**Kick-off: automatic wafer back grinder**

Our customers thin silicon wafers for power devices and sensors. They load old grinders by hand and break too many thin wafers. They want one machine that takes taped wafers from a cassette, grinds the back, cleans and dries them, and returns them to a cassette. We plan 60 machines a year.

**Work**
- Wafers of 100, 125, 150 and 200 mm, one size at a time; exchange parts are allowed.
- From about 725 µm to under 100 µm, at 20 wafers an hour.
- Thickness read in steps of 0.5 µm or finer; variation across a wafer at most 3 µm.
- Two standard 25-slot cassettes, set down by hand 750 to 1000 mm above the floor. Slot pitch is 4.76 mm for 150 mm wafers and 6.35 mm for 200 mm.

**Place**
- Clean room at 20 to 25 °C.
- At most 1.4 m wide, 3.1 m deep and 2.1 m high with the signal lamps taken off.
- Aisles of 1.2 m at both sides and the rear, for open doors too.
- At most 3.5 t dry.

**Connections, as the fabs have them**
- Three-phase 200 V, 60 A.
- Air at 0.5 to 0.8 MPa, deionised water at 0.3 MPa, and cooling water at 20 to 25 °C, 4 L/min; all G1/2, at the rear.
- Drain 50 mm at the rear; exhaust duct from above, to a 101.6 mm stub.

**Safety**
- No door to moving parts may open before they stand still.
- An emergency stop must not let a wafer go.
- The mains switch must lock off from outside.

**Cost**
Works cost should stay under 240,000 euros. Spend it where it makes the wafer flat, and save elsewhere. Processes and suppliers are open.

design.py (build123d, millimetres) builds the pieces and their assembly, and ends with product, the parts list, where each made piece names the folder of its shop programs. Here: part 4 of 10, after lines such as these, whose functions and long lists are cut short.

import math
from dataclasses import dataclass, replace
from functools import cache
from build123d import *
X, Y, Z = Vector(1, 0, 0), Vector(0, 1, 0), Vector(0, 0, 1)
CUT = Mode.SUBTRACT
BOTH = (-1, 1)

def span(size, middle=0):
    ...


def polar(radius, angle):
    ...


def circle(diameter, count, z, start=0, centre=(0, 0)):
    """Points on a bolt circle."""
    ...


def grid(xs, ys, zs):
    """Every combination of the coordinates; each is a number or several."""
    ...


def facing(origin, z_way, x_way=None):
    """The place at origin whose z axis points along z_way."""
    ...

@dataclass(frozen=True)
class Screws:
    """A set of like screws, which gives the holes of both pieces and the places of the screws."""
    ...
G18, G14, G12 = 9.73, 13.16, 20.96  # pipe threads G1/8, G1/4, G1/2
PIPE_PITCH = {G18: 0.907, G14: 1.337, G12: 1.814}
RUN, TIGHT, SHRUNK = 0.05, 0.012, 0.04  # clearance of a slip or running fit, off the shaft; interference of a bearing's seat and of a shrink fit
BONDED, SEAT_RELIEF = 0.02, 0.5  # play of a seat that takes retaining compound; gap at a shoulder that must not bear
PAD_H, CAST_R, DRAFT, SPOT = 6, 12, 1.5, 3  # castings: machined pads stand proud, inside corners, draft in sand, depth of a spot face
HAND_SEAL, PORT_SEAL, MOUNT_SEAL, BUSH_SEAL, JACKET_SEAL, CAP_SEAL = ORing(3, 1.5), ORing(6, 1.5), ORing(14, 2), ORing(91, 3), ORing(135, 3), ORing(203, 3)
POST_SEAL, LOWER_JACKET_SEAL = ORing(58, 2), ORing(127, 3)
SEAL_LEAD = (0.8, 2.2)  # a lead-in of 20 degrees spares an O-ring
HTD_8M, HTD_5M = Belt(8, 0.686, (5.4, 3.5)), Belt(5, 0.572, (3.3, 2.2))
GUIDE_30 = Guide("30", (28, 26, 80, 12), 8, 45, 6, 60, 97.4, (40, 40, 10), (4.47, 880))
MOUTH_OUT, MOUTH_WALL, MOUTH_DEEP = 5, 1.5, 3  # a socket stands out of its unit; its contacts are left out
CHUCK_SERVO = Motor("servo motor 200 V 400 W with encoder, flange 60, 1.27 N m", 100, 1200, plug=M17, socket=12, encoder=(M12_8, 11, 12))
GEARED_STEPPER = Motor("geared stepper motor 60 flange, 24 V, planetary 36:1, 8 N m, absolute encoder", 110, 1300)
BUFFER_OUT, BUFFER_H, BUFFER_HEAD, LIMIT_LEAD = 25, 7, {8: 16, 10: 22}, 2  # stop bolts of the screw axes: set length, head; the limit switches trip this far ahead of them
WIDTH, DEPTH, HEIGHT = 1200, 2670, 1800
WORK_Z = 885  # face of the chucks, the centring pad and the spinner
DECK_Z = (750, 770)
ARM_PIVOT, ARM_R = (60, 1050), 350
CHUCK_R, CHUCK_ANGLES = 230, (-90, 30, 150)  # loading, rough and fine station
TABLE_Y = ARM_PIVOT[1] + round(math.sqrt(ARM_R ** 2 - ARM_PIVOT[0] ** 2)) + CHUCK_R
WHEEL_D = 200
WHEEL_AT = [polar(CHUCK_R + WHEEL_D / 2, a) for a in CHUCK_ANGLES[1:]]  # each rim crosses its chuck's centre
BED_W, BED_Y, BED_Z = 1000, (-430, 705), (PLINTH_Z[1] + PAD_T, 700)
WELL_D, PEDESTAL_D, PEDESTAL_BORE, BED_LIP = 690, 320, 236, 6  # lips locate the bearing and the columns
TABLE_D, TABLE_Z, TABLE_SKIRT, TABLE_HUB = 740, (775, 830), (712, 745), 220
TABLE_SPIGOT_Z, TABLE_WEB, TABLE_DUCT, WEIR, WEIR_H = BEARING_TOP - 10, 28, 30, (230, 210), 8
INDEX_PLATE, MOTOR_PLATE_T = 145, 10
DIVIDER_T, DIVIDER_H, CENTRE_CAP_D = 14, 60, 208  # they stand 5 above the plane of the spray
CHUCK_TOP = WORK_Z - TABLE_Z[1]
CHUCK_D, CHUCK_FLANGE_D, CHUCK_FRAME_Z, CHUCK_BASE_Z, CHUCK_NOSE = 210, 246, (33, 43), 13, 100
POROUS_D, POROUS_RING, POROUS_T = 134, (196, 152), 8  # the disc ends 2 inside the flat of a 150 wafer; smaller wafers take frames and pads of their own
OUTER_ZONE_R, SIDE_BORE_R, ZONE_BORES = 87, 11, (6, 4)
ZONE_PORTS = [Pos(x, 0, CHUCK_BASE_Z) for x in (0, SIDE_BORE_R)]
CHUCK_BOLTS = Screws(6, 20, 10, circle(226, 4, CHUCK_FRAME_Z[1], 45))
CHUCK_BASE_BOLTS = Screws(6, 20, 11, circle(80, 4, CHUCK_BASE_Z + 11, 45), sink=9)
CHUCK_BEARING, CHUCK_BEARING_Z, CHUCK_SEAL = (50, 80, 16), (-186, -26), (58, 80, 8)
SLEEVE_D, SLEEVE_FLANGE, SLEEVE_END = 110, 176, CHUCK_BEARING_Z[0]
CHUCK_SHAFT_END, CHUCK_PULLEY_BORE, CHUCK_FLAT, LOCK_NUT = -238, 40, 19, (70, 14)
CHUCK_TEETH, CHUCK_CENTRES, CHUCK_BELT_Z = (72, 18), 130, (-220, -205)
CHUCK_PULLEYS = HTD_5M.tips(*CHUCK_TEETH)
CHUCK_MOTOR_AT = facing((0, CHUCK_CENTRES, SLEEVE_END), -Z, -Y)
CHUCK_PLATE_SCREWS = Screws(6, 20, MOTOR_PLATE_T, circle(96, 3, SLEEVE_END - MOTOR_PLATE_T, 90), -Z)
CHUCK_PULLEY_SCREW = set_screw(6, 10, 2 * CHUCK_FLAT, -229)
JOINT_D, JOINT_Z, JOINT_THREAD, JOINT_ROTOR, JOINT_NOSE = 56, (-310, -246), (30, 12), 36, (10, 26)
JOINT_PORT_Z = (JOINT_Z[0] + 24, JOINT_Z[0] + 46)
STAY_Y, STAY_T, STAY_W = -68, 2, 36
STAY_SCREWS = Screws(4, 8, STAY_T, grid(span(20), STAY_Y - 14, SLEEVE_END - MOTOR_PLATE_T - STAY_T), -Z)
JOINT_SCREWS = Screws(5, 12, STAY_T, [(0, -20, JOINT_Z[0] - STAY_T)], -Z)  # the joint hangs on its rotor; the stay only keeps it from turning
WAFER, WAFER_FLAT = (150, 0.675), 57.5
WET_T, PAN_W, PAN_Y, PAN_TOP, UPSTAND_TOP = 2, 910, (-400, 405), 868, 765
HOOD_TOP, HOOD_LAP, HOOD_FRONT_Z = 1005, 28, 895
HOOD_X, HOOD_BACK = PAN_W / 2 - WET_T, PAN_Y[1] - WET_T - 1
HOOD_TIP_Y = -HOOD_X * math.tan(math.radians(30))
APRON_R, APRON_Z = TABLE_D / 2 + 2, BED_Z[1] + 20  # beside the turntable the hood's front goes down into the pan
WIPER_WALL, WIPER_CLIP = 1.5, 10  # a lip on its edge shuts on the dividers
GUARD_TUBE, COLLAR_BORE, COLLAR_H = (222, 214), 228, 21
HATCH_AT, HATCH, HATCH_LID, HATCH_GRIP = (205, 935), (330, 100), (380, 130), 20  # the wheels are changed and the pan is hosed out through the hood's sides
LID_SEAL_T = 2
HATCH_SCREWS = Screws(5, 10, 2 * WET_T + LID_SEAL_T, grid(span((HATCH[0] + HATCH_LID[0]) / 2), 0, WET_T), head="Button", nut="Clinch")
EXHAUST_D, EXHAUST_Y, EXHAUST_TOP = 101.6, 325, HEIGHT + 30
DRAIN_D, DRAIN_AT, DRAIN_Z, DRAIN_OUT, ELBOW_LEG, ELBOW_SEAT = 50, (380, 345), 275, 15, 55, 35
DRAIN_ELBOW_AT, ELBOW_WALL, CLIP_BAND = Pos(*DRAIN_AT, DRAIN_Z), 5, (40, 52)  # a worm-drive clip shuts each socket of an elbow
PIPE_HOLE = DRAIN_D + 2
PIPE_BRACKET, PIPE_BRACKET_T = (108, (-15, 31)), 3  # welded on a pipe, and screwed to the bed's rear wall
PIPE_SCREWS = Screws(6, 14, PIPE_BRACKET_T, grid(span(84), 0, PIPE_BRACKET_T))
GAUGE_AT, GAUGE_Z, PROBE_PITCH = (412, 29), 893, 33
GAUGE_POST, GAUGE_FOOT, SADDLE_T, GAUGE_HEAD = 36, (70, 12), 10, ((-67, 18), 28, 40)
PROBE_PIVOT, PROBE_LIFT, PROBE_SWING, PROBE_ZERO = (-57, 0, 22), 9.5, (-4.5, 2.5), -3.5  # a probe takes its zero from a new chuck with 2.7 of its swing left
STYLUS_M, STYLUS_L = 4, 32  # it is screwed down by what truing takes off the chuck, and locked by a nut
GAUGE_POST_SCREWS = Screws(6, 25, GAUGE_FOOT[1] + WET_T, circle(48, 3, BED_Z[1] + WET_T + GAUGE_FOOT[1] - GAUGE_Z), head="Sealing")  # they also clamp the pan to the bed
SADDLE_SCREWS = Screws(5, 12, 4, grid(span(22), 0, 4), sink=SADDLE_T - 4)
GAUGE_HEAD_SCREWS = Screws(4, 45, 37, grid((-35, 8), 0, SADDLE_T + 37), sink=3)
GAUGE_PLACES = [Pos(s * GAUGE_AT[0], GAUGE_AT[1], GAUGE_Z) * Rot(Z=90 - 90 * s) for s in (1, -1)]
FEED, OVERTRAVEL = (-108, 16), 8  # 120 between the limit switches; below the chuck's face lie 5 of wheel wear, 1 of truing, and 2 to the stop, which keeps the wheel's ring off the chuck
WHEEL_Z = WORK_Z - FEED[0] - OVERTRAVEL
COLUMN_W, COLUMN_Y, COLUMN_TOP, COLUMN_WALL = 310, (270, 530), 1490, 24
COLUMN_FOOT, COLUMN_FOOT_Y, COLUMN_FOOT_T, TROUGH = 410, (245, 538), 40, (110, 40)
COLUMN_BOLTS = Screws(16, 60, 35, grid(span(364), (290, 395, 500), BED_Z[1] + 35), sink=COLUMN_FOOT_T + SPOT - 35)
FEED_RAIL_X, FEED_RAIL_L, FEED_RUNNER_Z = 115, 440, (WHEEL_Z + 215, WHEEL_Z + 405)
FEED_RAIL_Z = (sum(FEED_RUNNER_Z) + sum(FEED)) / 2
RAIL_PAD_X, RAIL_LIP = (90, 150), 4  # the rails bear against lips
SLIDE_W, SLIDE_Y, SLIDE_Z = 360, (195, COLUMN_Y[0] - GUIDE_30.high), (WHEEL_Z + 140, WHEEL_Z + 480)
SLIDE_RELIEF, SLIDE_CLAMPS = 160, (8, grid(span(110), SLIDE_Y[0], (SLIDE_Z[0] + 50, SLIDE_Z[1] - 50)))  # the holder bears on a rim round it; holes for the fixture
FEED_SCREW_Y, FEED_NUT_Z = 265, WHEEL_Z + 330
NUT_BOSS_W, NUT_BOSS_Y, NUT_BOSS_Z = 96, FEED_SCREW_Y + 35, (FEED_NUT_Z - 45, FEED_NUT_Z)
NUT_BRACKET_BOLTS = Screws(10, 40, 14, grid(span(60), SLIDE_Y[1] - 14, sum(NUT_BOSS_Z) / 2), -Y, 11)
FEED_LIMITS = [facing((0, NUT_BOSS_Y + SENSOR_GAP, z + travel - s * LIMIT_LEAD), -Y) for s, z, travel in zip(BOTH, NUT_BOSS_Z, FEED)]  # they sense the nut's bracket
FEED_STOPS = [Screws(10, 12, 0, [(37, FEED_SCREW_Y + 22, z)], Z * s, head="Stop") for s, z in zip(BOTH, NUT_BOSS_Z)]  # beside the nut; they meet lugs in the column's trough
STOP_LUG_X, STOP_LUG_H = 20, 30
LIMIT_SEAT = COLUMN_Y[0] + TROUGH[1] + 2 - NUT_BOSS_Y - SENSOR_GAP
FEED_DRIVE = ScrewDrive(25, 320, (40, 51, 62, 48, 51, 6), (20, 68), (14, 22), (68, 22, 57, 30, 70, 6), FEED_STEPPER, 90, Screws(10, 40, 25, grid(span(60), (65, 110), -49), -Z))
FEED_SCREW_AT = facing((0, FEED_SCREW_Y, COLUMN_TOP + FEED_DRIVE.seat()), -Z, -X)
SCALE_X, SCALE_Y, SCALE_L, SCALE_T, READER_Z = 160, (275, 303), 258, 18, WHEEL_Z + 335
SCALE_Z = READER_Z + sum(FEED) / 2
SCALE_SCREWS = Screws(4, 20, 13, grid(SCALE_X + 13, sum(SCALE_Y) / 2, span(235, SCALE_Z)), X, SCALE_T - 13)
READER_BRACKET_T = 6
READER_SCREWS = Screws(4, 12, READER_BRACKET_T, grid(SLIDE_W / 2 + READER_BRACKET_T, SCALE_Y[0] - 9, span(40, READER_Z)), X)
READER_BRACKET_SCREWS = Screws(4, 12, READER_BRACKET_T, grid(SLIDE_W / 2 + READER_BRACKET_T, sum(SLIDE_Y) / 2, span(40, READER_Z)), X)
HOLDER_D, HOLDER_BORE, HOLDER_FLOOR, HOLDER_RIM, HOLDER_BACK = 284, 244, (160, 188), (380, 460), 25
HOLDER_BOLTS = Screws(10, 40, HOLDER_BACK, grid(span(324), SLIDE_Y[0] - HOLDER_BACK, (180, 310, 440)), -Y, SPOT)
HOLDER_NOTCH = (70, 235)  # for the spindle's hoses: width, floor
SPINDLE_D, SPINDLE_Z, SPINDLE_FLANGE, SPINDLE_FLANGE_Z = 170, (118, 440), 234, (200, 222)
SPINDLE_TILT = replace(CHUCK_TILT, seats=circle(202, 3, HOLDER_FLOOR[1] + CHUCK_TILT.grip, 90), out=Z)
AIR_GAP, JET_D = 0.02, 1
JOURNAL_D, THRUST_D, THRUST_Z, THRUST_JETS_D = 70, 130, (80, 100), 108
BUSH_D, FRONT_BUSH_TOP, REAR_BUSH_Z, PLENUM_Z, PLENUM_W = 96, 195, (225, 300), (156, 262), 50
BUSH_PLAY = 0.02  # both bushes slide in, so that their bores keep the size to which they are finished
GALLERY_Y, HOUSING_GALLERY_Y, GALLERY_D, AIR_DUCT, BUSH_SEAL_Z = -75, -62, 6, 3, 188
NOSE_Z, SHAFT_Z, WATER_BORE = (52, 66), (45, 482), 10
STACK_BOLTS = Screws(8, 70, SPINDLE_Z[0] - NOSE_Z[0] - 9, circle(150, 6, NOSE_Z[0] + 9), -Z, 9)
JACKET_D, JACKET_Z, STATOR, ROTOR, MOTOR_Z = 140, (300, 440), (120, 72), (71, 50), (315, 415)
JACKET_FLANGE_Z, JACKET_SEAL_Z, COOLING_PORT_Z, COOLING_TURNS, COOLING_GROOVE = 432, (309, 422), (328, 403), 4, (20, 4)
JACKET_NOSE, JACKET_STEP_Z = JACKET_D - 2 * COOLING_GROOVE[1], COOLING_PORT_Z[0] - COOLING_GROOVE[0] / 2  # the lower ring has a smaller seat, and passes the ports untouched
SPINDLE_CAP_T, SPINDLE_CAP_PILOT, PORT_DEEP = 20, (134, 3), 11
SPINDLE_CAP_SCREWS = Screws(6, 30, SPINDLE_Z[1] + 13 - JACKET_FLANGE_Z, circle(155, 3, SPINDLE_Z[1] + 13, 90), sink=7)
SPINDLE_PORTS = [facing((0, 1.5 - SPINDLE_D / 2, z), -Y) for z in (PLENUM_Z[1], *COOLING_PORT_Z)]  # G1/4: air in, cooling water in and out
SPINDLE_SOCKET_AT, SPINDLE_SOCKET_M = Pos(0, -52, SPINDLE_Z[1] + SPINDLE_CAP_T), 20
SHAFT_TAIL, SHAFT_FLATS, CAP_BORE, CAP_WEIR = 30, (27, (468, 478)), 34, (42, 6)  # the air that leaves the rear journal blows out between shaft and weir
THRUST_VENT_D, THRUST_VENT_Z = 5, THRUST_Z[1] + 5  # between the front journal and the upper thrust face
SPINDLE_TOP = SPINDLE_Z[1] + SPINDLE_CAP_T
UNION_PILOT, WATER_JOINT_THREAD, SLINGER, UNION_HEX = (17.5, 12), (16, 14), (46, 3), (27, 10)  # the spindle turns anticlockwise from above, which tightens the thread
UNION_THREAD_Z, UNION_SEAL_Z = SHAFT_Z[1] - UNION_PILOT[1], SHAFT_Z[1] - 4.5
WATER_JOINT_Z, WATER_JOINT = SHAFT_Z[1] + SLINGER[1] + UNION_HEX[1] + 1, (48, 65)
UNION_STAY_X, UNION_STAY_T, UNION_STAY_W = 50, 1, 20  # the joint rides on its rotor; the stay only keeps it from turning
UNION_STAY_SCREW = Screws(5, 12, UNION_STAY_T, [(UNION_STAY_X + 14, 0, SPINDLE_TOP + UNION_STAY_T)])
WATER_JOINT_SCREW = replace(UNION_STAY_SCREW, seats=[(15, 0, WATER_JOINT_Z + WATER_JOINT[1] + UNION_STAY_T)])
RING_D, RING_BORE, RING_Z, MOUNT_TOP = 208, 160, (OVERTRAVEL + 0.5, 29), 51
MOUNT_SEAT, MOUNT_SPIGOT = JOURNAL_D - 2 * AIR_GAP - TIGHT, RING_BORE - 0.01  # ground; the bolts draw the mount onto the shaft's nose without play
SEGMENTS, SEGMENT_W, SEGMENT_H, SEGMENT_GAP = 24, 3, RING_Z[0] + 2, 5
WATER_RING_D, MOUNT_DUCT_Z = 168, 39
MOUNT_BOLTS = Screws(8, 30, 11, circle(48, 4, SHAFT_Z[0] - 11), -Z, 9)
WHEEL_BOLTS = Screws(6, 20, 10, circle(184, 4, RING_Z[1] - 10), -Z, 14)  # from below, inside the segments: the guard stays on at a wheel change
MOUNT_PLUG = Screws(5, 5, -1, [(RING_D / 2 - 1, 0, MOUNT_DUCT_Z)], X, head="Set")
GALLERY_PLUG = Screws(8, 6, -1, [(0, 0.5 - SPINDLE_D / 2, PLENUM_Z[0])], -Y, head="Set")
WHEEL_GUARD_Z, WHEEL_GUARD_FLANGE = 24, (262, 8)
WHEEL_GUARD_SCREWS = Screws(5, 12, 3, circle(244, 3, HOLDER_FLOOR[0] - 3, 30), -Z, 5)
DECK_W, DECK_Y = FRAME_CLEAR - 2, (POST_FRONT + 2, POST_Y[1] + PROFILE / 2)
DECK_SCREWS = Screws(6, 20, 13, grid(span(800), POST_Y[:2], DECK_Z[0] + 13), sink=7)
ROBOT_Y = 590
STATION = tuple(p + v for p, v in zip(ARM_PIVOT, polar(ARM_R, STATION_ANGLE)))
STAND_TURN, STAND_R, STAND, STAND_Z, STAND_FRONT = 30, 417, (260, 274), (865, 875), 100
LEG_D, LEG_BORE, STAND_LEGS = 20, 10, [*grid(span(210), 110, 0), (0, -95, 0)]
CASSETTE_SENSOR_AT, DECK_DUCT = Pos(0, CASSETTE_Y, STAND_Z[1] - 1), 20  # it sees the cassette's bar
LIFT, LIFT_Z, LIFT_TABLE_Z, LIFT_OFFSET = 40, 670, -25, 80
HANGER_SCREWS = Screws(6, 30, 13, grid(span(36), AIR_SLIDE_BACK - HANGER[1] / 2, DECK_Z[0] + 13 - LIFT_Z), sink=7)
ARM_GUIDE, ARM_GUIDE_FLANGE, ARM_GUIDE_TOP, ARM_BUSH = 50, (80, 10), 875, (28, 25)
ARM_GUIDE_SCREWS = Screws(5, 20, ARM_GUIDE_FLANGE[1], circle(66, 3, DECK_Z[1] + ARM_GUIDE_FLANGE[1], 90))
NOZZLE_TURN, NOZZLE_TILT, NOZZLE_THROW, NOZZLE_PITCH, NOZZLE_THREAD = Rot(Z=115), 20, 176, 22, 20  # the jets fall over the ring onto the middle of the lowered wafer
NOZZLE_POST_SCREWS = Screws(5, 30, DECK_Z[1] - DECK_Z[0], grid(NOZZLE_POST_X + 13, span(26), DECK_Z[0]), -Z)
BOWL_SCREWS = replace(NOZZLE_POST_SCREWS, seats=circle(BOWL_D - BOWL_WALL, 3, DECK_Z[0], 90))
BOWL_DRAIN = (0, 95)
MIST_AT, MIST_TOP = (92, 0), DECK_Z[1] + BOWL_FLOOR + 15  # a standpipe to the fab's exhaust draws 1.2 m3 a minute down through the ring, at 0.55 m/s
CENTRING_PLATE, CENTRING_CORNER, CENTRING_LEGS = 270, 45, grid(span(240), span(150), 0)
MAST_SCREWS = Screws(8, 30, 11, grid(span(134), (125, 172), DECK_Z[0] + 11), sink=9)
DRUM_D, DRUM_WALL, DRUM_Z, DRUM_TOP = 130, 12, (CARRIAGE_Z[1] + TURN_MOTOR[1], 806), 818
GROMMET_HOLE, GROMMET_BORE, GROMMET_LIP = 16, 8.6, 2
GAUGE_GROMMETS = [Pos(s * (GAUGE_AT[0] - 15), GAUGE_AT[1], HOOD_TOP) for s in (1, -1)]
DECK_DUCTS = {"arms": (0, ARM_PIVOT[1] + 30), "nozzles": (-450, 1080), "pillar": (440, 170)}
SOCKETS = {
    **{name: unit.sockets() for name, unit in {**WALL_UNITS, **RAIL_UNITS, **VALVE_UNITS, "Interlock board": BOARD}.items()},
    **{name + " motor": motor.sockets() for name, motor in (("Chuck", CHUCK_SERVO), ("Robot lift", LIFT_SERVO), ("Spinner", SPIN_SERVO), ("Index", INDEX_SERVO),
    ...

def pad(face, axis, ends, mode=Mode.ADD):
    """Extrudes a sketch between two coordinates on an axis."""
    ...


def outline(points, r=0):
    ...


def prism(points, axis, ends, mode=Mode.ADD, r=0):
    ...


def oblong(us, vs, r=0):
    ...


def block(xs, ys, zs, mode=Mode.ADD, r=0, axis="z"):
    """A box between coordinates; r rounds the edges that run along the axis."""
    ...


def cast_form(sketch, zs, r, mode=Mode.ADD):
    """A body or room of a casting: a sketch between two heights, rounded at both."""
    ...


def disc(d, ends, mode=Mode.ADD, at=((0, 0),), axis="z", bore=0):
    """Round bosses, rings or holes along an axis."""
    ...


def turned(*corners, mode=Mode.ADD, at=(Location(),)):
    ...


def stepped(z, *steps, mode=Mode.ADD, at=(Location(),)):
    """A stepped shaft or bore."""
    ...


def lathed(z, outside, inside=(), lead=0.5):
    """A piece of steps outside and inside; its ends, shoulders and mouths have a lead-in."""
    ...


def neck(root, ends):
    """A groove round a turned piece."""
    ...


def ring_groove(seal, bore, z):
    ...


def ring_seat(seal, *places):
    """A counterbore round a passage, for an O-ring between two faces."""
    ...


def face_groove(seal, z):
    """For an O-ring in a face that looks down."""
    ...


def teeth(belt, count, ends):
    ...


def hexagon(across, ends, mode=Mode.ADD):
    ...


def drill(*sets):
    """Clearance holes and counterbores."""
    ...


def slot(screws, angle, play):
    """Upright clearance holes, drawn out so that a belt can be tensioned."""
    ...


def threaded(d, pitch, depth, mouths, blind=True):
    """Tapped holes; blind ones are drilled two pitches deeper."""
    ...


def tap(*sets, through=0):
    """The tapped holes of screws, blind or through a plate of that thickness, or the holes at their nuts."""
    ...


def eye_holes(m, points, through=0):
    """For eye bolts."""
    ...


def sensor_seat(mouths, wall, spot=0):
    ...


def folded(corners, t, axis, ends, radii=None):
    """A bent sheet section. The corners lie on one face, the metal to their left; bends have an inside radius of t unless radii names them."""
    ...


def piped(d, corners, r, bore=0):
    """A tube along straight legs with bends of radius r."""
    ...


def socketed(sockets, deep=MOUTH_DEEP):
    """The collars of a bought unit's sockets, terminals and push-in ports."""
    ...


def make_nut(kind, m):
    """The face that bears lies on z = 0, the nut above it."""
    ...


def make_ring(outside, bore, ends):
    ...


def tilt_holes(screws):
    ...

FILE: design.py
def make_chuck_shaft():
    seat, _, width = CHUCK_BEARING
    with BuildPart() as shaft:
        lathed(CHUCK_SHAFT_END, [(CHUCK_PULLEY_BORE - RUN, SLEEVE_END - 16), (seat, SLEEVE_END), (seat + TIGHT, CHUCK_BEARING_Z[1] + width), (CHUCK_SEAL[0], 1), (CHUCK_NOSE - RUN, CHUCK_BASE_Z)], lead=1)
        neck(seat - 2.4, (SLEEVE_END - 2, SLEEVE_END + 2))  # run-out of the lock nut's thread
        neck(seat - 1, (CHUCK_BEARING_Z[1] + width - 3, CHUCK_BEARING_Z[1] + width))  # relief for the grinding wheel
        block((CHUCK_FLAT, seat), span(seat), (CHUCK_SHAFT_END, CHUCK_BELT_Z[0] - 2), CUT)
        threaded(JOINT_THREAD[0], 1.5, JOINT_THREAD[1] + 3, [facing((0, 0, CHUCK_SHAFT_END), -Z)])
        disc(JOINT_NOSE[0], (CHUCK_SHAFT_END, CHUCK_SHAFT_END + JOINT_NOSE[1] + 2), CUT)
        for d, port in zip(ZONE_BORES, ZONE_PORTS):  # to the inner and the outer zone
            stepped(CHUCK_SHAFT_END - CHUCK_BASE_Z, (d, 0), mode=CUT, at=[port])
        ring_seat(PORT_SEAL, *ZONE_PORTS)
        tap(CHUCK_BASE_BOLTS, through=CHUCK_BASE_Z - 1)
    return shaft.part


def make_chuck_base():
    """Its top is lapped, and seals against the lapped frame."""
    top = CHUCK_FRAME_Z[0]
    with BuildPart() as base:
        lathed(3, [(CHUCK_FLANGE_D, top)], [(WEIR[0] + 6, WEIR_H + 2), (CHUCK_NOSE, CHUCK_BASE_Z), (0, top)])
        for d, port in zip(ZONE_BORES, ZONE_PORTS):
            stepped(0, (d, top), mode=CUT, at=[port])
        block((SIDE_BORE_R - 4, OUTER_ZONE_R + 4), span(7), (top - 3, top), CUT, 3.2)
        drill(CHUCK_BASE_BOLTS)
        tap(CHUCK_BOLTS)
    return base.part


def make_chuck_frame():
    floor = CHUCK_TOP - POROUS_T
    with BuildPart() as frame:
        lathed(CHUCK_FRAME_Z[0], [(CHUCK_FLANGE_D, CHUCK_FRAME_Z[1]), (CHUCK_D, CHUCK_TOP)])  # wafer chuck 200
        disc(POROUS_D, (floor, CHUCK_TOP), CUT)
        disc(POROUS_RING[0], (floor, CHUCK_TOP), CUT, bore=POROUS_RING[1])
        for d in (50, 110, 2 * OUTER_ZONE_R):  # suction grooves
            disc(d + 6, (floor - 2, floor), CUT, bore=d - 6)
        block(span(110), span(4), (floor - 2, floor), CUT)
        disc(5, (CHUCK_FRAME_Z[0], floor), CUT, [(0, 0), (OUTER_ZONE_R, 0)])
        drill(CHUCK_BOLTS)
    return frame.part


def make_porous_plate(d, t, bore=0):
    """Its face is z = 0; it has 0.05 all round for the cement."""
    return make_ring(d - 0.1, bore and bore + 0.1, (-t, 0))


def make_chuck_plate():
    ends = (SLEEVE_END - MOTOR_PLATE_T, SLEEVE_END)
    with BuildPart() as plate:
        half = [(25, STAY_Y - 24), (SLEEVE_D / 2, -35), (SLEEVE_D / 2, 35), (35, CHUCK_CENTRES + 35)]
        prism(half + [(-x, y) for x, y in reversed(half)], "z", ends, r=8)
        disc(LOCK_NUT[0] + 4, ends, CUT)
        disc(CHUCK_SERVO.pilot, ends, CUT, [(0, CHUCK_CENTRES)])
        slot(CHUCK_PLATE_SCREWS, 90, 3)
        tap(CHUCK_SERVO.screws().at(CHUCK_MOTOR_AT), STAY_SCREWS, through=MOTOR_PLATE_T)
    return plate.part


def make_chuck_pulley():
    low, high = CHUCK_BELT_Z[0] - 3, CHUCK_BELT_Z[1] + 3
    with BuildPart() as pulley:
        lathed(CHUCK_SHAFT_END + 2, [(60, low), (CHUCK_PULLEYS[0], high)], [(CHUCK_PULLEY_BORE, high)])
        tap(CHUCK_PULLEY_SCREW)
        teeth(HTD_5M, CHUCK_TEETH[0], (low, high))
    return pulley.part


def make_chuck_joint():
    with BuildPart() as body:
        disc(JOINT_D, JOINT_Z)
        disc(JOINT_ROTOR + 0.1, (JOINT_Z[0] + 14, JOINT_Z[1]), CUT)
        socketed(SOCKETS["Chuck joint"], JOINT_D / 2)
        tap(JOINT_SCREWS)
    return body.part


def make_chuck_joint_rotor():
    """A groove at each port keeps it open all round the turn; the sealed nose parts the inner zone from the outer."""
    top = CHUCK_SHAFT_END + JOINT_NOSE[1]
    with BuildPart() as rotor:
        stepped(JOINT_Z[0] + 14, (JOINT_ROTOR, CHUCK_SHAFT_END), (JOINT_THREAD[0], CHUCK_SHAFT_END + JOINT_THREAD[1]), (JOINT_NOSE[0] - RUN, top))
        for d, x, z in zip(ZONE_BORES, (0, SIDE_BORE_R), JOINT_PORT_Z):
            neck(JOINT_ROTOR - 7, span(8, z))
            disc(d, (z - d, top), CUT, [(x, 0)])
            disc(5, (x, JOINT_D), CUT, [(0, z)], "x")
    return rotor.part


def make_joint_stay():
    top = SLEEVE_END - MOTOR_PLATE_T
    with BuildPart() as stay:
        folded([(12, JOINT_Z[0]), (STAY_Y, JOINT_Z[0]), (STAY_Y, top), (STAY_Y - 22, top)], STAY_T, "x", span(STAY_W))
        drill(STAY_SCREWS, JOINT_SCREWS)
    return stay.part


def make_wafer():
    with BuildPart() as wafer:
        disc(WAFER[0], (0, WAFER[1]))
        block((math.sqrt(WAFER[0] ** 2 - WAFER_FLAT ** 2) / 2, WAFER[0]), span(WAFER[0]), (0, WAFER[1]), CUT)
    return wafer.part


# ======== Pan, hood, drain and gauges
def hood_screws(side):
    return Screws(5, 10, 2 * WET_T, grid(side * PAN_W / 2, (-180, 320), PAN_TOP - HOOD_LAP / 2), X * side, head="Button", nut="Clinch")


def hatch_places():
    return [facing((s * (HOOD_X + LID_SEAL_T), *HATCH_AT), X * s, Y * s) for s in BOTH]


def make_pan():
    """A trough; its ends are welded on."""
    floor = BED_Z[1]
    with BuildPart() as pan:
        folded([(-PAN_W / 2, PAN_TOP), (-PAN_W / 2, floor), (PAN_W / 2, floor), (PAN_W / 2, PAN_TOP)], WET_T, "y", (PAN_Y[0] + WET_T, PAN_Y[1] - WET_T))
        disc(WELL_D, (floor, floor + WET_T), CUT)
        disc(DRAIN_D, (floor, floor + WET_T), CUT, [DRAIN_AT])
        drill(GAUGE_POST_SCREWS.at(*GAUGE_PLACES), *map(hood_screws, BOTH))
    return pan.part


def make_pan_end(top=PAN_TOP):
    with BuildPart() as end:
        block(span(PAN_W), (0, WET_T), (BED_Z[1], top))
        fillet(end.edges().filter_by(Axis.Y).group_by(Axis.Z)[0], 2 * WET_T)
    return end.part


def make_hood_wall():
    with BuildPart() as wall:
        folded([(HOOD_X, HOOD_TIP_Y), (HOOD_X, HOOD_BACK), (-HOOD_X, HOOD_BACK), (-HOOD_X, HOOD_TIP_Y)], WET_T, "z", (PAN_TOP - HOOD_LAP, HOOD_TOP - WET_T))
        block(span(PAN_W), span(HATCH[0], HATCH_AT[0]), span(HATCH[1], HATCH_AT[1]), CUT, 12, "x")
        tap(*map(hood_screws, BOTH), *map(HATCH_SCREWS.at, hatch_places()))
    return wall.part


def make_lid_seal():
    with BuildPart() as seal:
        block(*map(span, HATCH_LID), (-LID_SEAL_T, 0), r=5)
        block(*map(span, HATCH), (-LID_SEAL_T, 0), CUT, 12)
        drill(HATCH_SCREWS)
    return seal.part


def make_hood_lid():
    low, high = span(HATCH_LID[1])
    with BuildPart() as lid:
        folded([(low, 0), (high, 0), (high, HATCH_GRIP)], WET_T, "x", span(HATCH_LID[0]))
        fillet(lid.edges().filter_by(Axis.Y).group_by(Axis.Z)[-1] + lid.edges().filter_by(Axis.Z).group_by(Axis.Y)[0], 5)
        drill(HATCH_SCREWS)
    return lid.part


def hood_vee(reach, offsets):
    """A band along both wings of the hood's front, between two offsets from its outer face."""
    along, inward = Vector(polar(1, -30)), Vector(polar(1, 60))
    (ax, ay), (bx, by) = [tuple(along * reach + inward * off)[:2] for off in offsets]
    return [(-ax, ay), (0, offsets[0] / inward.Y), (ax, ay), (bx, by), (0, offsets[1] / inward.Y), (-bx, by)]


def make_hood_front():
    x = HOOD_X - WET_T * 1.5
    y = x * HOOD_TIP_Y / HOOD_X
    with BuildPart() as front:
        folded([(-x, y), (0, 0), (x, y)], WET_T, "z", (APRON_Z, HOOD_TOP - WET_T))
        prism(hood_vee(APRON_R, span(20)), "z", (APRON_Z, HOOD_FRONT_Z), CUT)
    return front.part

def make_hood_wiper():
    edge = make_hood_front()
    with BuildPart() as wiper:
        prism(hood_vee(APRON_R, (-WIPER_WALL, WET_T + WIPER_WALL)), "z", (HOOD_FRONT_Z - WIPER_WALL, HOOD_FRONT_Z + WIPER_CLIP))
        prism(hood_vee(APRON_R, (0, WET_T)), "z", (TABLE_Z[1] + DIVIDER_H, HOOD_FRONT_Z))
        add(edge, mode=CUT)
    return wiper.part


def make_hood_top():
    ends = (HOOD_TOP - WET_T, HOOD_TOP)
    with BuildPart() as top:
        prism([(0, -1), (HOOD_X, HOOD_TIP_Y - 1), (HOOD_X, HOOD_BACK), (-HOOD_X, HOOD_BACK), (-HOOD_X, HOOD_TIP_Y - 1)], "z", ends, r=2)
        disc(COLLAR_BORE, ends, CUT, WHEEL_AT)
        disc(EXHAUST_D - 2 * WET_T, ends, CUT, [(0, EXHAUST_Y)])
        disc(GROMMET_HOLE, ends, CUT, [tuple(place.position) for place in GAUGE_GROMMETS])
    return top.part


def make_pan_upstand():
    return make_ring(WELL_D + 2 * WET_T, WELL_D, (BED_Z[1] + WET_T, UPSTAND_TOP))


def make_hood_collar():
    return make_ring(COLLAR_BORE + 2 * WET_T, COLLAR_BORE, (0, COLLAR_H))


def make_exhaust_pipe():
    return make_ring(EXHAUST_D, EXHAUST_D - 2 * WET_T, (0, EXHAUST_TOP - HOOD_TOP))


def make_drain_tail(top=BED_Z[1] + WET_T):
    return make_ring(DRAIN_D, DRAIN_D - 2 * WET_T, (DRAIN_Z + ELBOW_SEAT, top))


def make_drain_pipe(elbow=DRAIN_ELBOW_AT):
    return make_ring(DRAIN_D, DRAIN_D - 2 * WET_T, (ELBOW_SEAT, DEPTH + DRAIN_OUT - TABLE_Y - elbow.position.Y))


def make_pipe_bracket():
    with BuildPart() as bracket:
        block(span(PIPE_BRACKET[0]), PIPE_BRACKET[1], (0, PIPE_BRACKET_T), r=5)
        disc(DRAIN_D + 0.2, (0, PIPE_BRACKET_T), CUT)
        drill(PIPE_SCREWS)
    return bracket.part


def make_hose_clip():
    """On an elbow's upright leg."""
    bore, middle = DRAIN_D + 2 * ELBOW_WALL - 0.6, sum(CLIP_BAND) / 2
    with BuildPart() as clip:
        disc(bore + 1.6, CLIP_BAND, bore=bore)
        block((bore / 2 + 0.4, bore / 2 + 11), span(18), CLIP_BAND)
        disc(8, (0, 17), at=[(bore / 2 + 6, middle)], axis="y")  # the worm's head
    return clip.part


def make_drain_elbow():
    with BuildPart() as elbow:
        piped(DRAIN_D + 2 * ELBOW_WALL, [(0, 0, ELBOW_LEG), (0, 0, 0), (0, ELBOW_LEG, 0)], 32, DRAIN_D - 4)
        for axis in "zy":  # the sockets stretch over the pipes
            disc(DRAIN_D - 0.6, (ELBOW_SEAT, ELBOW_LEG), CUT, axis=axis)
    return elbow.part


def make_gauge_post():
    floor = BED_Z[1] + WET_T - GAUGE_Z
    with BuildPart() as post:
        lathed(floor, [(GAUGE_FOOT[0], floor + GAUGE_FOOT[1]), (GAUGE_POST, 0)])
        face_groove(POST_SEAL, floor)
        drill(GAUGE_POST_SCREWS)
        tap(SADDLE_SCREWS)
    return post.part


def make_gauge_saddle():
    with BuildPart() as saddle:
        block((GAUGE_HEAD[0][0], GAUGE_POST / 2), span(PROBE_PITCH + GAUGE_HEAD[1]), (0, SADDLE_T), r=4)
        drill(SADDLE_SCREWS)
        tap(GAUGE_HEAD_SCREWS.at(*[Pos(Y=y) for y in span(PROBE_PITCH)]), through=SADDLE_T)
    return saddle.part


def make_gauge_head():
    xs, width, high = GAUGE_HEAD
    x, _, z = PROBE_PIVOT
    with BuildPart() as head:
        block(xs, span(width), (SADDLE_T, SADDLE_T + high), r=3)
        block((xs[0], x + 8), span(6.1), span(16, z), CUT)
        disc(4.1, span(20), CUT, [(x, z)], "y")
        drill(GAUGE_HEAD_SCREWS)
        socketed(SOCKETS["Gauge head"])
    return head.part


def make_gauge_probe(crank=0):
    x, _, z = PROBE_PIVOT
    tip = polar(CHUCK_R, CHUCK_ANGLES[1])[0] - GAUGE_AT[0]
    with BuildPart() as probe:
        block((tip - 3, x + 4), span(6), span(6, z))
        block(span(6, tip), span(abs(crank) + 6, crank / 2), span(6, z))
        disc(4, span(19), at=[(x, z)], axis="y")
        turned((0, 0), (1, 0), (STYLUS_M, 3), (STYLUS_M, STYLUS_L), (0, STYLUS_L), at=[Pos(tip, crank, WORK_Z + PROBE_LIFT - GAUGE_Z)])
        add(Pos(tip, crank, z + 3) * make_nut("Hex", STYLUS_M))
    return probe.part


# ======== Feed axis
def upright_guides(x, y, zs):
    """Places of rails or runners that run along z on a face that looks toward -y."""
    return [facing(p, -Y, Z) for p in grid(span(2 * x), y, zs)]


def stop_faces(stops, travel):
    """The heights that a slide's lower and upper stop bolt reach."""
    return [screws.places(-BUFFER_OUT)[0].position.Z + end for screws, end in zip(stops, travel)]


def feed_rail_screws():
    return GUIDE_30.rail_screws(FEED_RAIL_L, 30).at(*upright_guides(FEED_RAIL_X, COLUMN_Y[0], FEED_RAIL_Z))


def feed_runner_screws():
    return GUIDE_30.block_screws(30, 21, 9).at(*upright_guides(FEED_RAIL_X, COLUMN_Y[0], FEED_RUNNER_Z))


def column_casting(stock=0):
    """stock lies on the faces that are machined."""
    foot, top, (rails, back) = BED_Z[1] + COLUMN_FOOT_T + SPOT, COLUMN_TOP - PAD_H, COLUMN_Y
    side, front, floor = COLUMN_W / 2, rails + PAD_H, rails + TROUGH[1]
    room = [(side - COLUMN_WALL, back - COLUMN_WALL), (side - COLUMN_WALL, front + COLUMN_WALL), (TROUGH[0] / 2 + COLUMN_WALL, front + COLUMN_WALL), (TROUGH[0] / 2 + COLUMN_WALL, floor + COLUMN_WALL)]
    with BuildPart() as column:
        block(span(COLUMN_W), (front, back), (foot, top), r=5)
        block(span(TROUGH[0]), (0, floor), (foot, top), CUT, CAST_R)
        block(span(COLUMN_FOOT + 2 * stock), COLUMN_FOOT_Y, (BED_Z[1] - stock, foot))
        fillet(column.faces().filter_by(Plane.XY).sort_by(Axis.Z)[1].inner_wires()[0].edges(), PAD_H)
        for s in BOTH:
            for y in span(105, 395):  # gussets between the bolts
                prism([(s * side, foot), (s * (COLUMN_FOOT / 2 - 6), foot), (s * side, foot + 240)][::s], "y", span(20, y))
            block([s * x for x in RAIL_PAD_X], (rails - stock, front), span(FEED_RAIL_L + 10, FEED_RAIL_Z))
            block((s * RAIL_PAD_X[0], s * (FEED_RAIL_X - GUIDE_30.rail[0] / 2 + stock)), (rails - RAIL_LIP - stock, front), span(FEED_RAIL_L + 10, FEED_RAIL_Z))
        for s, z in zip(BOTH, stop_faces(FEED_STOPS, FEED)):
            block((STOP_LUG_X, TROUGH[0] / 2), (front, floor), (z, z + s * STOP_LUG_H))
        block((side - 5, SCALE_X + stock), (front, SCALE_Y[1] + 4), span(SCALE_L + 10, SCALE_Z))
        block(span(FEED_DRIVE.housing + 10), (floor, floor + 90), (top, COLUMN_TOP + stock), r=5)
        for zs in ((BED_Z[0], 1090), (1110, top - 28)):  # two rooms with a rib between
            cast_form(outline((room + [(-x, y) for x, y in reversed(room)])[::-1], CAST_R), zs, CAST_R - 2, CUT)
            block(span(160), (back - COLUMN_WALL - 1, back), span(220, zs[1] - 170), CUT, 40, "y")
        disc(100, (1090, 1110), CUT, [(0, back - 110)])  # for cables
        disc(60, span(COLUMN_W), CUT, [(back - 110, COLUMN_TOP - 110)], "x")  # for the sling
    return column.part


def make_column():
    with BuildPart() as column:
        add(column_casting())
        drill(COLUMN_BOLTS)
        tap(feed_rail_screws(), SCALE_SCREWS, FEED_DRIVE.foot.at(FEED_SCREW_AT))
        sensor_seat([place * Pos(Z=-LIMIT_SEAT) for place in FEED_LIMITS], COLUMN_WALL - 2, 2)
    return column.part


def slide_casting(stock=0):
    """stock lies on the faces that are machined."""
    (front, runners), (low, top), side = SLIDE_Y, SLIDE_Z, SLIDE_W / 2 - SPOT
    back = runners - SPOT
    with BuildPart() as slide:
        block((-side, side), (front - stock, back), SLIDE_Z, r=5, axis="y")
        block(span(SLIDE_RELIEF), (0, front + 5), (low + 30, top - 30), CUT, CAST_R, "y")
        block((side, SLIDE_W / 2 + stock), (front + SPOT, back), span(60, READER_Z))
        block(span(NUT_BOSS_W), (back, runners + stock), NUT_BOSS_Z)
        for s in BOTH:
            block(span(GUIDE_30.width + 10, s * FEED_RAIL_X), (back, runners + stock), SLIDE_Z)
    return slide.part


def make_feed_slide():
    with BuildPart() as slide:
        add(slide_casting())
        disc(SLIDE_CLAMPS[0], SLIDE_Y, CUT, [(x, z) for x, _, z in SLIDE_CLAMPS[1]], "y")
        drill(feed_runner_screws(), NUT_BRACKET_BOLTS)
        tap(HOLDER_BOLTS.at(Pos(Z=WHEEL_Z)), READER_BRACKET_SCREWS)
        eye_holes(10, [(0, sum(SLIDE_Y) / 2, SLIDE_Z[1])])
    return slide.part


def make_nut_bracket():
    with BuildPart() as bracket:
        block(span(NUT_BOSS_W), (SLIDE_Y[1], NUT_BOSS_Y), NUT_BOSS_Z, r=2)
        disc(FEED_DRIVE.nut[0], NUT_BOSS_Z, CUT, [(0, FEED_SCREW_Y)])
        tap(FEED_DRIVE.nut_screws().at(facing((0, FEED_SCREW_Y, FEED_NUT_Z), -Z)), NUT_BRACKET_BOLTS, *FEED_STOPS)
    return bracket.part


def make_linear_scale():
    with BuildPart() as scale:
        block((SCALE_X, SCALE_X + SCALE_T), SCALE_Y, span(SCALE_L, SCALE_Z))
        block(span(3.2, SCALE_X + SCALE_T / 2), (SCALE_Y[0], SCALE_Y[0] + 12), span(SCALE_L - 60, SCALE_Z), CUT)
        drill(SCALE_SCREWS)
    return scale.part


def make_scale_reader():
    with BuildPart() as reader:
        block((SCALE_X + 2, SLIDE_W / 2), (SCALE_Y[0] - 17, SCALE_Y[0] - 1), span(56, READER_Z))
        block(span(3, SCALE_X + SCALE_T / 2), (SCALE_Y[0] - 1, SCALE_Y[0] + 11), span(30, READER_Z))
        tap(READER_SCREWS)
        socketed(SOCKETS["Scale reader"])
    return reader.part


def make_reader_bracket():
    with BuildPart() as bracket:
        block((SLIDE_W / 2, SLIDE_W / 2 + READER_BRACKET_T), (SLIDE_Y[0] + 5, SCALE_Y[0] - 1), span(56, READER_Z), r=3, axis="x")
        drill(READER_SCREWS, READER_BRACKET_SCREWS)
    return bracket.part


def holder_casting(stock=0):
    """A cup with a slanted rim on a flange; stock lies on the faces that are machined."""
    flange, zs, floor = SLIDE_Y[0] - HOLDER_BACK - SPOT, (HOLDER_FLOOR[0] - stock, HOLDER_RIM[1]), HOLDER_FLOOR[1] - SPOT
    with BuildSketch() as plan:
        Circle(HOLDER_D / 2)
        add(oblong(span(HOLDER_D), (0, flange)))
        add(oblong(span(SLIDE_W), (flange, SLIDE_Y[0] + stock)))
        fillet(plan.vertices().filter_by_position(Axis.Y, flange, flange).sort_by(Axis.X)[1:3], 8)
    with BuildSketch() as room:
        Circle(HOLDER_BORE / 2)
        add(oblong(span(HOLDER_BORE), (0, flange)))
        fillet(room.vertices().group_by(Axis.Y)[-1], 20)
    with BuildPart() as holder:
        pad(plan.sketch, "z", zs)
        prism([(-HOLDER_D / 2, HOLDER_RIM[0]), (0, HOLDER_RIM[1]), (-HOLDER_D / 2, HOLDER_RIM[1])], "x", span(HOLDER_D), CUT)
        block(span(HOLDER_NOTCH[0]), (-HOLDER_D, 0), (HOLDER_NOTCH[1], HEIGHT), CUT, 25, "y")
        cast_form(room.sketch, (floor, HEIGHT), 5, CUT)
        disc(SPINDLE_FLANGE - 6, (floor, HOLDER_FLOOR[1] + stock))  # the tilt bushes stand on this pad
        disc(SPINDLE_D + 6, zs, CUT)
    return holder.part


def make_spindle_holder():
    with BuildPart() as holder:
        add(holder_casting())
        drill(HOLDER_BOLTS)
        tap(SPINDLE_TILT, WHEEL_GUARD_SCREWS)
        eye_holes(10, grid(span(HOLDER_BORE + 16), SLIDE_Y[0] - 20, HOLDER_RIM[1]))
    return holder.part


def make_wheel_guard():
    top = HOLDER_FLOOR[0]
    with BuildPart() as guard:
        lathed(WHEEL_GUARD_Z, [(GUARD_TUBE[0], top - WHEEL_GUARD_FLANGE[1]), (WHEEL_GUARD_FLANGE[0], top)], [(GUARD_TUBE[1], top)])
        drill(WHEEL_GUARD_SCREWS)
    return guard.part


# ======== Air spindle and wheel
def gallery(ends, y=GALLERY_Y):
    disc(GALLERY_D, ends, CUT, [(0, y)])


def journal_jets(z):
    """A groove round the bush feeds two rows of jets."""
    neck(BUSH_D - 6, span(PLENUM_W, z))
    stepped(JOURNAL_D / 2 - 1, (JET_D, JOURNAL_D / 2 + 2), (3, BUSH_D / 2), mode=CUT, at=[Rot(Z=a) * facing((0, 0, row), X) for a in range(0, 360, 60) for row in span(PLENUM_W - 14, z)])


def thrust_jets(face, back):
    stepped(back, (3, face - math.copysign(2, face - back)), (JET_D, face), mode=CUT, at=[Pos(p) for p in circle(THRUST_JETS_D, 8, 0, 22.5)])


def make_spindle_housing():
    """A gallery feeds both journals, and the recess over the jets of the thrust bearing."""
    (low, high), (air, *water) = SPINDLE_FLANGE_Z, SPINDLE_PORTS
    with BuildPart() as housing:
        lathed(SPINDLE_Z[0], [(SPINDLE_D, low), (SPINDLE_FLANGE, high), (SPINDLE_D, JACKET_FLANGE_Z)], [(THRUST_D + 2, SPINDLE_Z[0] + AIR_DUCT), (BUSH_D, JACKET_Z[0]), (JACKET_NOSE, JACKET_STEP_Z), (JACKET_D, JACKET_FLANGE_Z)], 1.5)
        gallery((SPINDLE_Z[0], PLENUM_Z[1] + GALLERY_D), HOUSING_GALLERY_Y)
        disc(5, (-SPINDLE_D / 2, 0), CUT, [(0, z) for z in PLENUM_Z], "y")
        stepped(0, (20, 2), mode=CUT, at=[air, *water])
        threaded(G14, PIPE_PITCH[G14], PORT_DEEP, [air])
        threaded(G14, PIPE_PITCH[G14], (SPINDLE_D - JACKET_D) / 2, water, False)
        disc(8, (0, SPINDLE_FLANGE), CUT, [(0, (low + high) / 2)], "x")  # vent between the journals
        tilt_holes(SPINDLE_TILT)
        tap(STACK_BOLTS, SPINDLE_CAP_SCREWS, GALLERY_PLUG)
        eye_holes(8, circle(SPINDLE_FLANGE - 24, 2, high), high - low)
    return housing.part


def make_front_bearing():
    with BuildPart() as bush:
        lathed(THRUST_Z[1], [(SPINDLE_D, SPINDLE_Z[0]), (BUSH_D - BUSH_PLAY, FRONT_BUSH_TOP)], [(JOURNAL_D, FRONT_BUSH_TOP)], 1)
        ring_groove(BUSH_SEAL, BUSH_D, BUSH_SEAL_Z)
        journal_jets(PLENUM_Z[0])
        thrust_jets(THRUST_Z[1], SPINDLE_Z[0])
        gallery((THRUST_Z[1], SPINDLE_Z[0]))
        disc(THRUST_VENT_D, (0, SPINDLE_D), CUT, [(0, THRUST_VENT_Z)], "y")
        disc(20, (SPINDLE_Z[0] - AIR_DUCT, SPINDLE_Z[0]), CUT, [(0, GALLERY_Y + 5)])  # from the housing's recess
        drill(STACK_BOLTS)
    return bush.part


def make_rear_bearing():
    with BuildPart() as bush:
        lathed(REAR_BUSH_Z[0], [(BUSH_D - BUSH_PLAY, REAR_BUSH_Z[1]), (BUSH_D + 10, REAR_BUSH_Z[1] + 4)], [(JOURNAL_D, REAR_BUSH_Z[1] + 4)], 1)
        journal_jets(PLENUM_Z[1])
    return bush.part


def make_thrust_spacer():
    with BuildPart() as spacer:
        lathed(THRUST_Z[0], [(SPINDLE_D, THRUST_Z[1])], [(THRUST_D + 3, THRUST_Z[1])])
        gallery(THRUST_Z)
        disc(5, (0, SPINDLE_D), CUT, [(0, sum(THRUST_Z) / 2)], "y")  # vent
        drill(STACK_BOLTS)
    return spacer.part


def make_thrust_plate():
    """A groove in its back leads from the gallery to the ring of jets."""
    duct = (NOSE_Z[1], NOSE_Z[1] + AIR_DUCT)
    with BuildPart() as plate:
        lathed(NOSE_Z[1], [(SPINDLE_D, THRUST_Z[0])], [(JOURNAL_D + 1, THRUST_Z[0])])
        disc(THRUST_JETS_D + 8, duct, CUT, bore=THRUST_JETS_D - 8)
        block(span(8), (GALLERY_Y - 4, 3 - THRUST_JETS_D / 2), duct, CUT, 3.5)
        thrust_jets(THRUST_Z[0], NOSE_Z[1])
        gallery((NOSE_Z[1], THRUST_Z[0]))
        drill(STACK_BOLTS)
    return plate.part


def make_nose_cover():
    with BuildPart() as cover:
        lathed(NOSE_Z[0], [(SPINDLE_D, NOSE_Z[1])], [(JOURNAL_D + 0.4, NOSE_Z[1])])  # spent air leaves by this gap and keeps slurry out
        drill(STACK_BOLTS)
    return cover.part


def make_spindle_shaft():
    journal, (low, high) = JOURNAL_D - 2 * AIR_GAP, (THRUST_Z[0] + AIR_GAP, THRUST_Z[1] - AIR_GAP)
    pilot, top = UNION_PILOT[0], SHAFT_Z[1]
    with BuildPart() as shaft:
        lathed(SHAFT_Z[0], [(journal, low), (THRUST_D, high), (journal, MOTOR_Z[0]), (ROTOR[1] + SHRUNK, MOTOR_Z[1] + 2), (SHAFT_TAIL, top)], lead=1)
        for ends in ((low - 3, low), (high, high + 3)):  # reliefs for the grinding wheel
            neck(JOURNAL_D - 1, ends)
        disc(WATER_BORE, SHAFT_Z, CUT)
        turned((0, UNION_THREAD_Z), (pilot, UNION_THREAD_Z), (pilot, top - SEAL_LEAD[1]), (pilot + 2 * SEAL_LEAD[0], top), (0, top), mode=CUT)
        threaded(WATER_JOINT_THREAD[0], 1.5, WATER_JOINT_THREAD[1] + 3, [Pos(Z=UNION_THREAD_Z)])
        for s in BOTH:  # for the spanner that holds against the joint's
            block((s * SHAFT_FLATS[0] / 2, s * SHAFT_TAIL), span(SHAFT_TAIL), SHAFT_FLATS[1], CUT)
        tap(MOUNT_BOLTS)
    return shaft.part


def make_cooling_jacket():
    """The water goes round each groove, and passes to the next over a flat on the far side. Only the flange seats on the housing."""
    width, (first, last) = COOLING_GROOVE[0], COOLING_PORT_Z
    pitch, root, top = (last - first) / (COOLING_TURNS - 1), JACKET_NOSE - RUN, JACKET_Z[1]
    with BuildPart() as jacket:
        lathed(JACKET_Z[0] + SEAT_RELIEF, [(root, first + width / 2), (JACKET_D - RUN, JACKET_FLANGE_Z), (SPINDLE_D, top)], [(STATOR[0] - 6, MOTOR_Z[0]), (STATOR[0] - SHRUNK, top - SPINDLE_CAP_PILOT[1] - 1), (SPINDLE_CAP_PILOT[0], top)], 1)
        for k in range(1, COOLING_TURNS):
            neck(root, span(width, first + k * pitch))
        for k in range(COOLING_TURNS - 1):
            block(span(JACKET_D), ((-1) ** k * (root + 1) / 2, (-1) ** k * JACKET_D), span(pitch - width, first + (k + 0.5) * pitch), CUT)
        ring_groove(LOWER_JACKET_SEAL, JACKET_NOSE, JACKET_SEAL_Z[0])
        ring_groove(JACKET_SEAL, JACKET_D, JACKET_SEAL_Z[1])
        drill(SPINDLE_CAP_SCREWS)
    return jacket.part


def make_spindle_cap():
    crest = SPINDLE_TOP + CAP_WEIR[1]
    with BuildPart() as cap:
        lathed(SPINDLE_Z[1] - SPINDLE_CAP_PILOT[1], [(SPINDLE_CAP_PILOT[0] - RUN, SPINDLE_Z[1]), (SPINDLE_D, SPINDLE_TOP), (CAP_WEIR[0], crest)], [(CAP_BORE, crest)])
        threaded(SPINDLE_SOCKET_M, 1.5, SPINDLE_CAP_T + SPINDLE_CAP_PILOT[1], [SPINDLE_SOCKET_AT])
        drill(SPINDLE_CAP_SCREWS)
        tap(UNION_STAY_SCREW)
    return cap.part


def make_water_joint():
    with BuildPart() as body:
        disc(WATER_JOINT[0], (WATER_JOINT_Z, WATER_JOINT_Z + WATER_JOINT[1]))
        stepped(WATER_JOINT_Z, (24.1, WATER_JOINT_Z + 45), (WATER_BORE, WATER_JOINT_Z + 61), mode=CUT)
        socketed(SOCKETS["Water joint"], 24 + MOUTH_OUT)
        tap(WATER_JOINT_SCREW)
    return body.part


def make_water_joint_rotor():
    """Its pilot centres it and carries the O-ring; its collar seats on the shaft, and throws a leak clear of the cap's weir."""
    collar = SHAFT_Z[1] + SLINGER[1]
    with BuildPart() as rotor:
        stepped(UNION_THREAD_Z - WATER_JOINT_THREAD[1], (WATER_JOINT_THREAD[0], UNION_THREAD_Z), (UNION_PILOT[0] - 0.01, SHAFT_Z[1]), (SLINGER[0], collar), (24, WATER_JOINT_Z + 45))
        ring_groove(MOUNT_SEAL, UNION_PILOT[0], UNION_SEAL_Z)
        hexagon(UNION_HEX[0], (collar, collar + UNION_HEX[1]))
        disc(WATER_BORE - 1, (0, WATER_JOINT_Z + 45), CUT)
    return rotor.part


def make_union_stay():
    top = WATER_JOINT_Z + WATER_JOINT[1]
    with BuildPart() as stay:
        folded([(6, top), (UNION_STAY_X, top), (UNION_STAY_X, SPINDLE_TOP), (UNION_STAY_X + 24, SPINDLE_TOP)], UNION_STAY_T, "y", span(UNION_STAY_W))
        drill(UNION_STAY_SCREW, WATER_JOINT_SCREW)
    return stay.part


def mount_ducts():
    return [Rot(Z=a) for a in (45, 225)]


def make_wheel_mount():
    with BuildPart() as mount:
        lathed(RING_Z[1] - 4, [(MOUNT_SPIGOT, RING_Z[1]), (RING_D, MOUNT_TOP)], [(0, SHAFT_Z[0]), (MOUNT_SEAT, MOUNT_TOP)])
        disc(WATER_BORE, (MOUNT_DUCT_Z - 4, SHAFT_Z[0]), CUT)
        ring_seat(MOUNT_SEAL, Pos(Z=SHAFT_Z[0]))
        stepped(0, (4.2, RING_D / 2), mode=CUT, at=[turn * facing((0, 0, MOUNT_DUCT_Z), X) for turn in mount_ducts()])
        disc(5, (RING_Z[1], MOUNT_DUCT_Z + 3), CUT, circle(WATER_RING_D, 2, 0, 45))
        disc(WATER_RING_D + 6, (RING_Z[1], RING_Z[1] + 2), CUT, bore=WATER_RING_D - 6)
        drill(MOUNT_BOLTS)
        tap(WHEEL_BOLTS, *[MOUNT_PLUG.at(turn) for turn in mount_ducts()])
    return mount.part


def make_wheel_ring():
    low, high = RING_Z
    with BuildPart() as ring:
        turned((WHEEL_D - 8, low), (RING_D - 2, low), (RING_D, low + 1), (RING_D, high), (RING_BORE, high), (RING_BORE, low + 14))
        disc(WHEEL_D + SEGMENT_W + 0.1, (low, SEGMENT_H), CUT, bore=WHEEL_D - SEGMENT_W - 0.1)
        disc(2.5, RING_Z, CUT, circle(WATER_RING_D, 16, 0, 11.25))
        drill(WHEEL_BOLTS)
    return ring.part


def make_wheel_rim():
    with BuildPart() as rim:
        disc(WHEEL_D + SEGMENT_W, (0, SEGMENT_H), bore=WHEEL_D - SEGMENT_W)
        with BuildSketch():
            with PolarLocations(WHEEL_D / 2, SEGMENTS):
                Rectangle(2 * SEGMENT_W, SEGMENT_GAP)
        extrude(amount=RING_Z[0], mode=CUT)
    return rim.part


# ======== Deck, stands and cassette
def stand_place(side):
    return Pos(Y=ROBOT_Y) * Rot(Z=side * STAND_TURN) * Pos(Y=-STAND_R)


def leg_screws(legs):
    """Through plate and hollow leg into the deck."""
    seat = STAND_Z[1] - 6.5
    return Screws(6, 110, seat - DECK_Z[1], [(x, y, seat) for x, y, _ in legs], sink=STAND_Z[1] - seat)


def lift_places():
    return [Pos(x, y, LIFT_Z) for x, y in (ARM_PIVOT, (-ARM_PIVOT[0], ARM_PIVOT[1]), (-STATION[0], STATION[1]))]


def make_deck():
    pivots, spinner = grid(span(2 * ARM_PIVOT[0]), ARM_PIVOT[1], 0), (-STATION[0], STATION[1])
    ducts = [*DECK_DUCTS.values(), *[tuple((stand_place(s) * CASSETTE_SENSOR_AT).position) for s in BOTH]]
    with BuildPart() as deck:
        block(span(DECK_W), DECK_Y, DECK_Z, r=5)
        disc(DRUM_D + 6, DECK_Z, CUT, [(0, ROBOT_Y)])
        disc(ARM_GUIDE, DECK_Z, CUT, [*pivots, STATION, spinner, (spinner[0] + BOWL_DRAIN[0], spinner[1] + BOWL_DRAIN[1])])
        disc(DECK_DUCT, DECK_Z, CUT, ducts)
        disc(PIPE_HOLE, DECK_Z, CUT, [(spinner[0] + MIST_AT[0], spinner[1] + MIST_AT[1])])
        drill(DECK_SCREWS, HANGER_SCREWS.at(*lift_places()), MAST_SCREWS.at(Pos(Y=ROBOT_Y)), BOWL_SCREWS.at(Pos(spinner)), NOZZLE_POST_SCREWS.at(Pos(spinner) * NOZZLE_TURN))
        tap(leg_screws(STAND_LEGS).at(*map(stand_place, BOTH)), leg_screws(CENTRING_LEGS).at(Pos(STATION)))
        tap(ARM_GUIDE_SCREWS.at(*map(Pos, pivots)))
        tap(GEARED_STEPPER.screws().at(Pos(*STATION, DECK_Z[0])), through=DECK_Z[1] - DECK_Z[0])
        eye_holes(10, grid(span(DECK_W - 60), (DECK_Y[0] + 100, DECK_Y[1] - 100), DECK_Z[1]), DECK_Z[1] - DECK_Z[0])
    return deck.part


def make_leg():
    return make_ring(LEG_D, LEG_BORE, (DECK_Z[1], STAND_Z[0]))
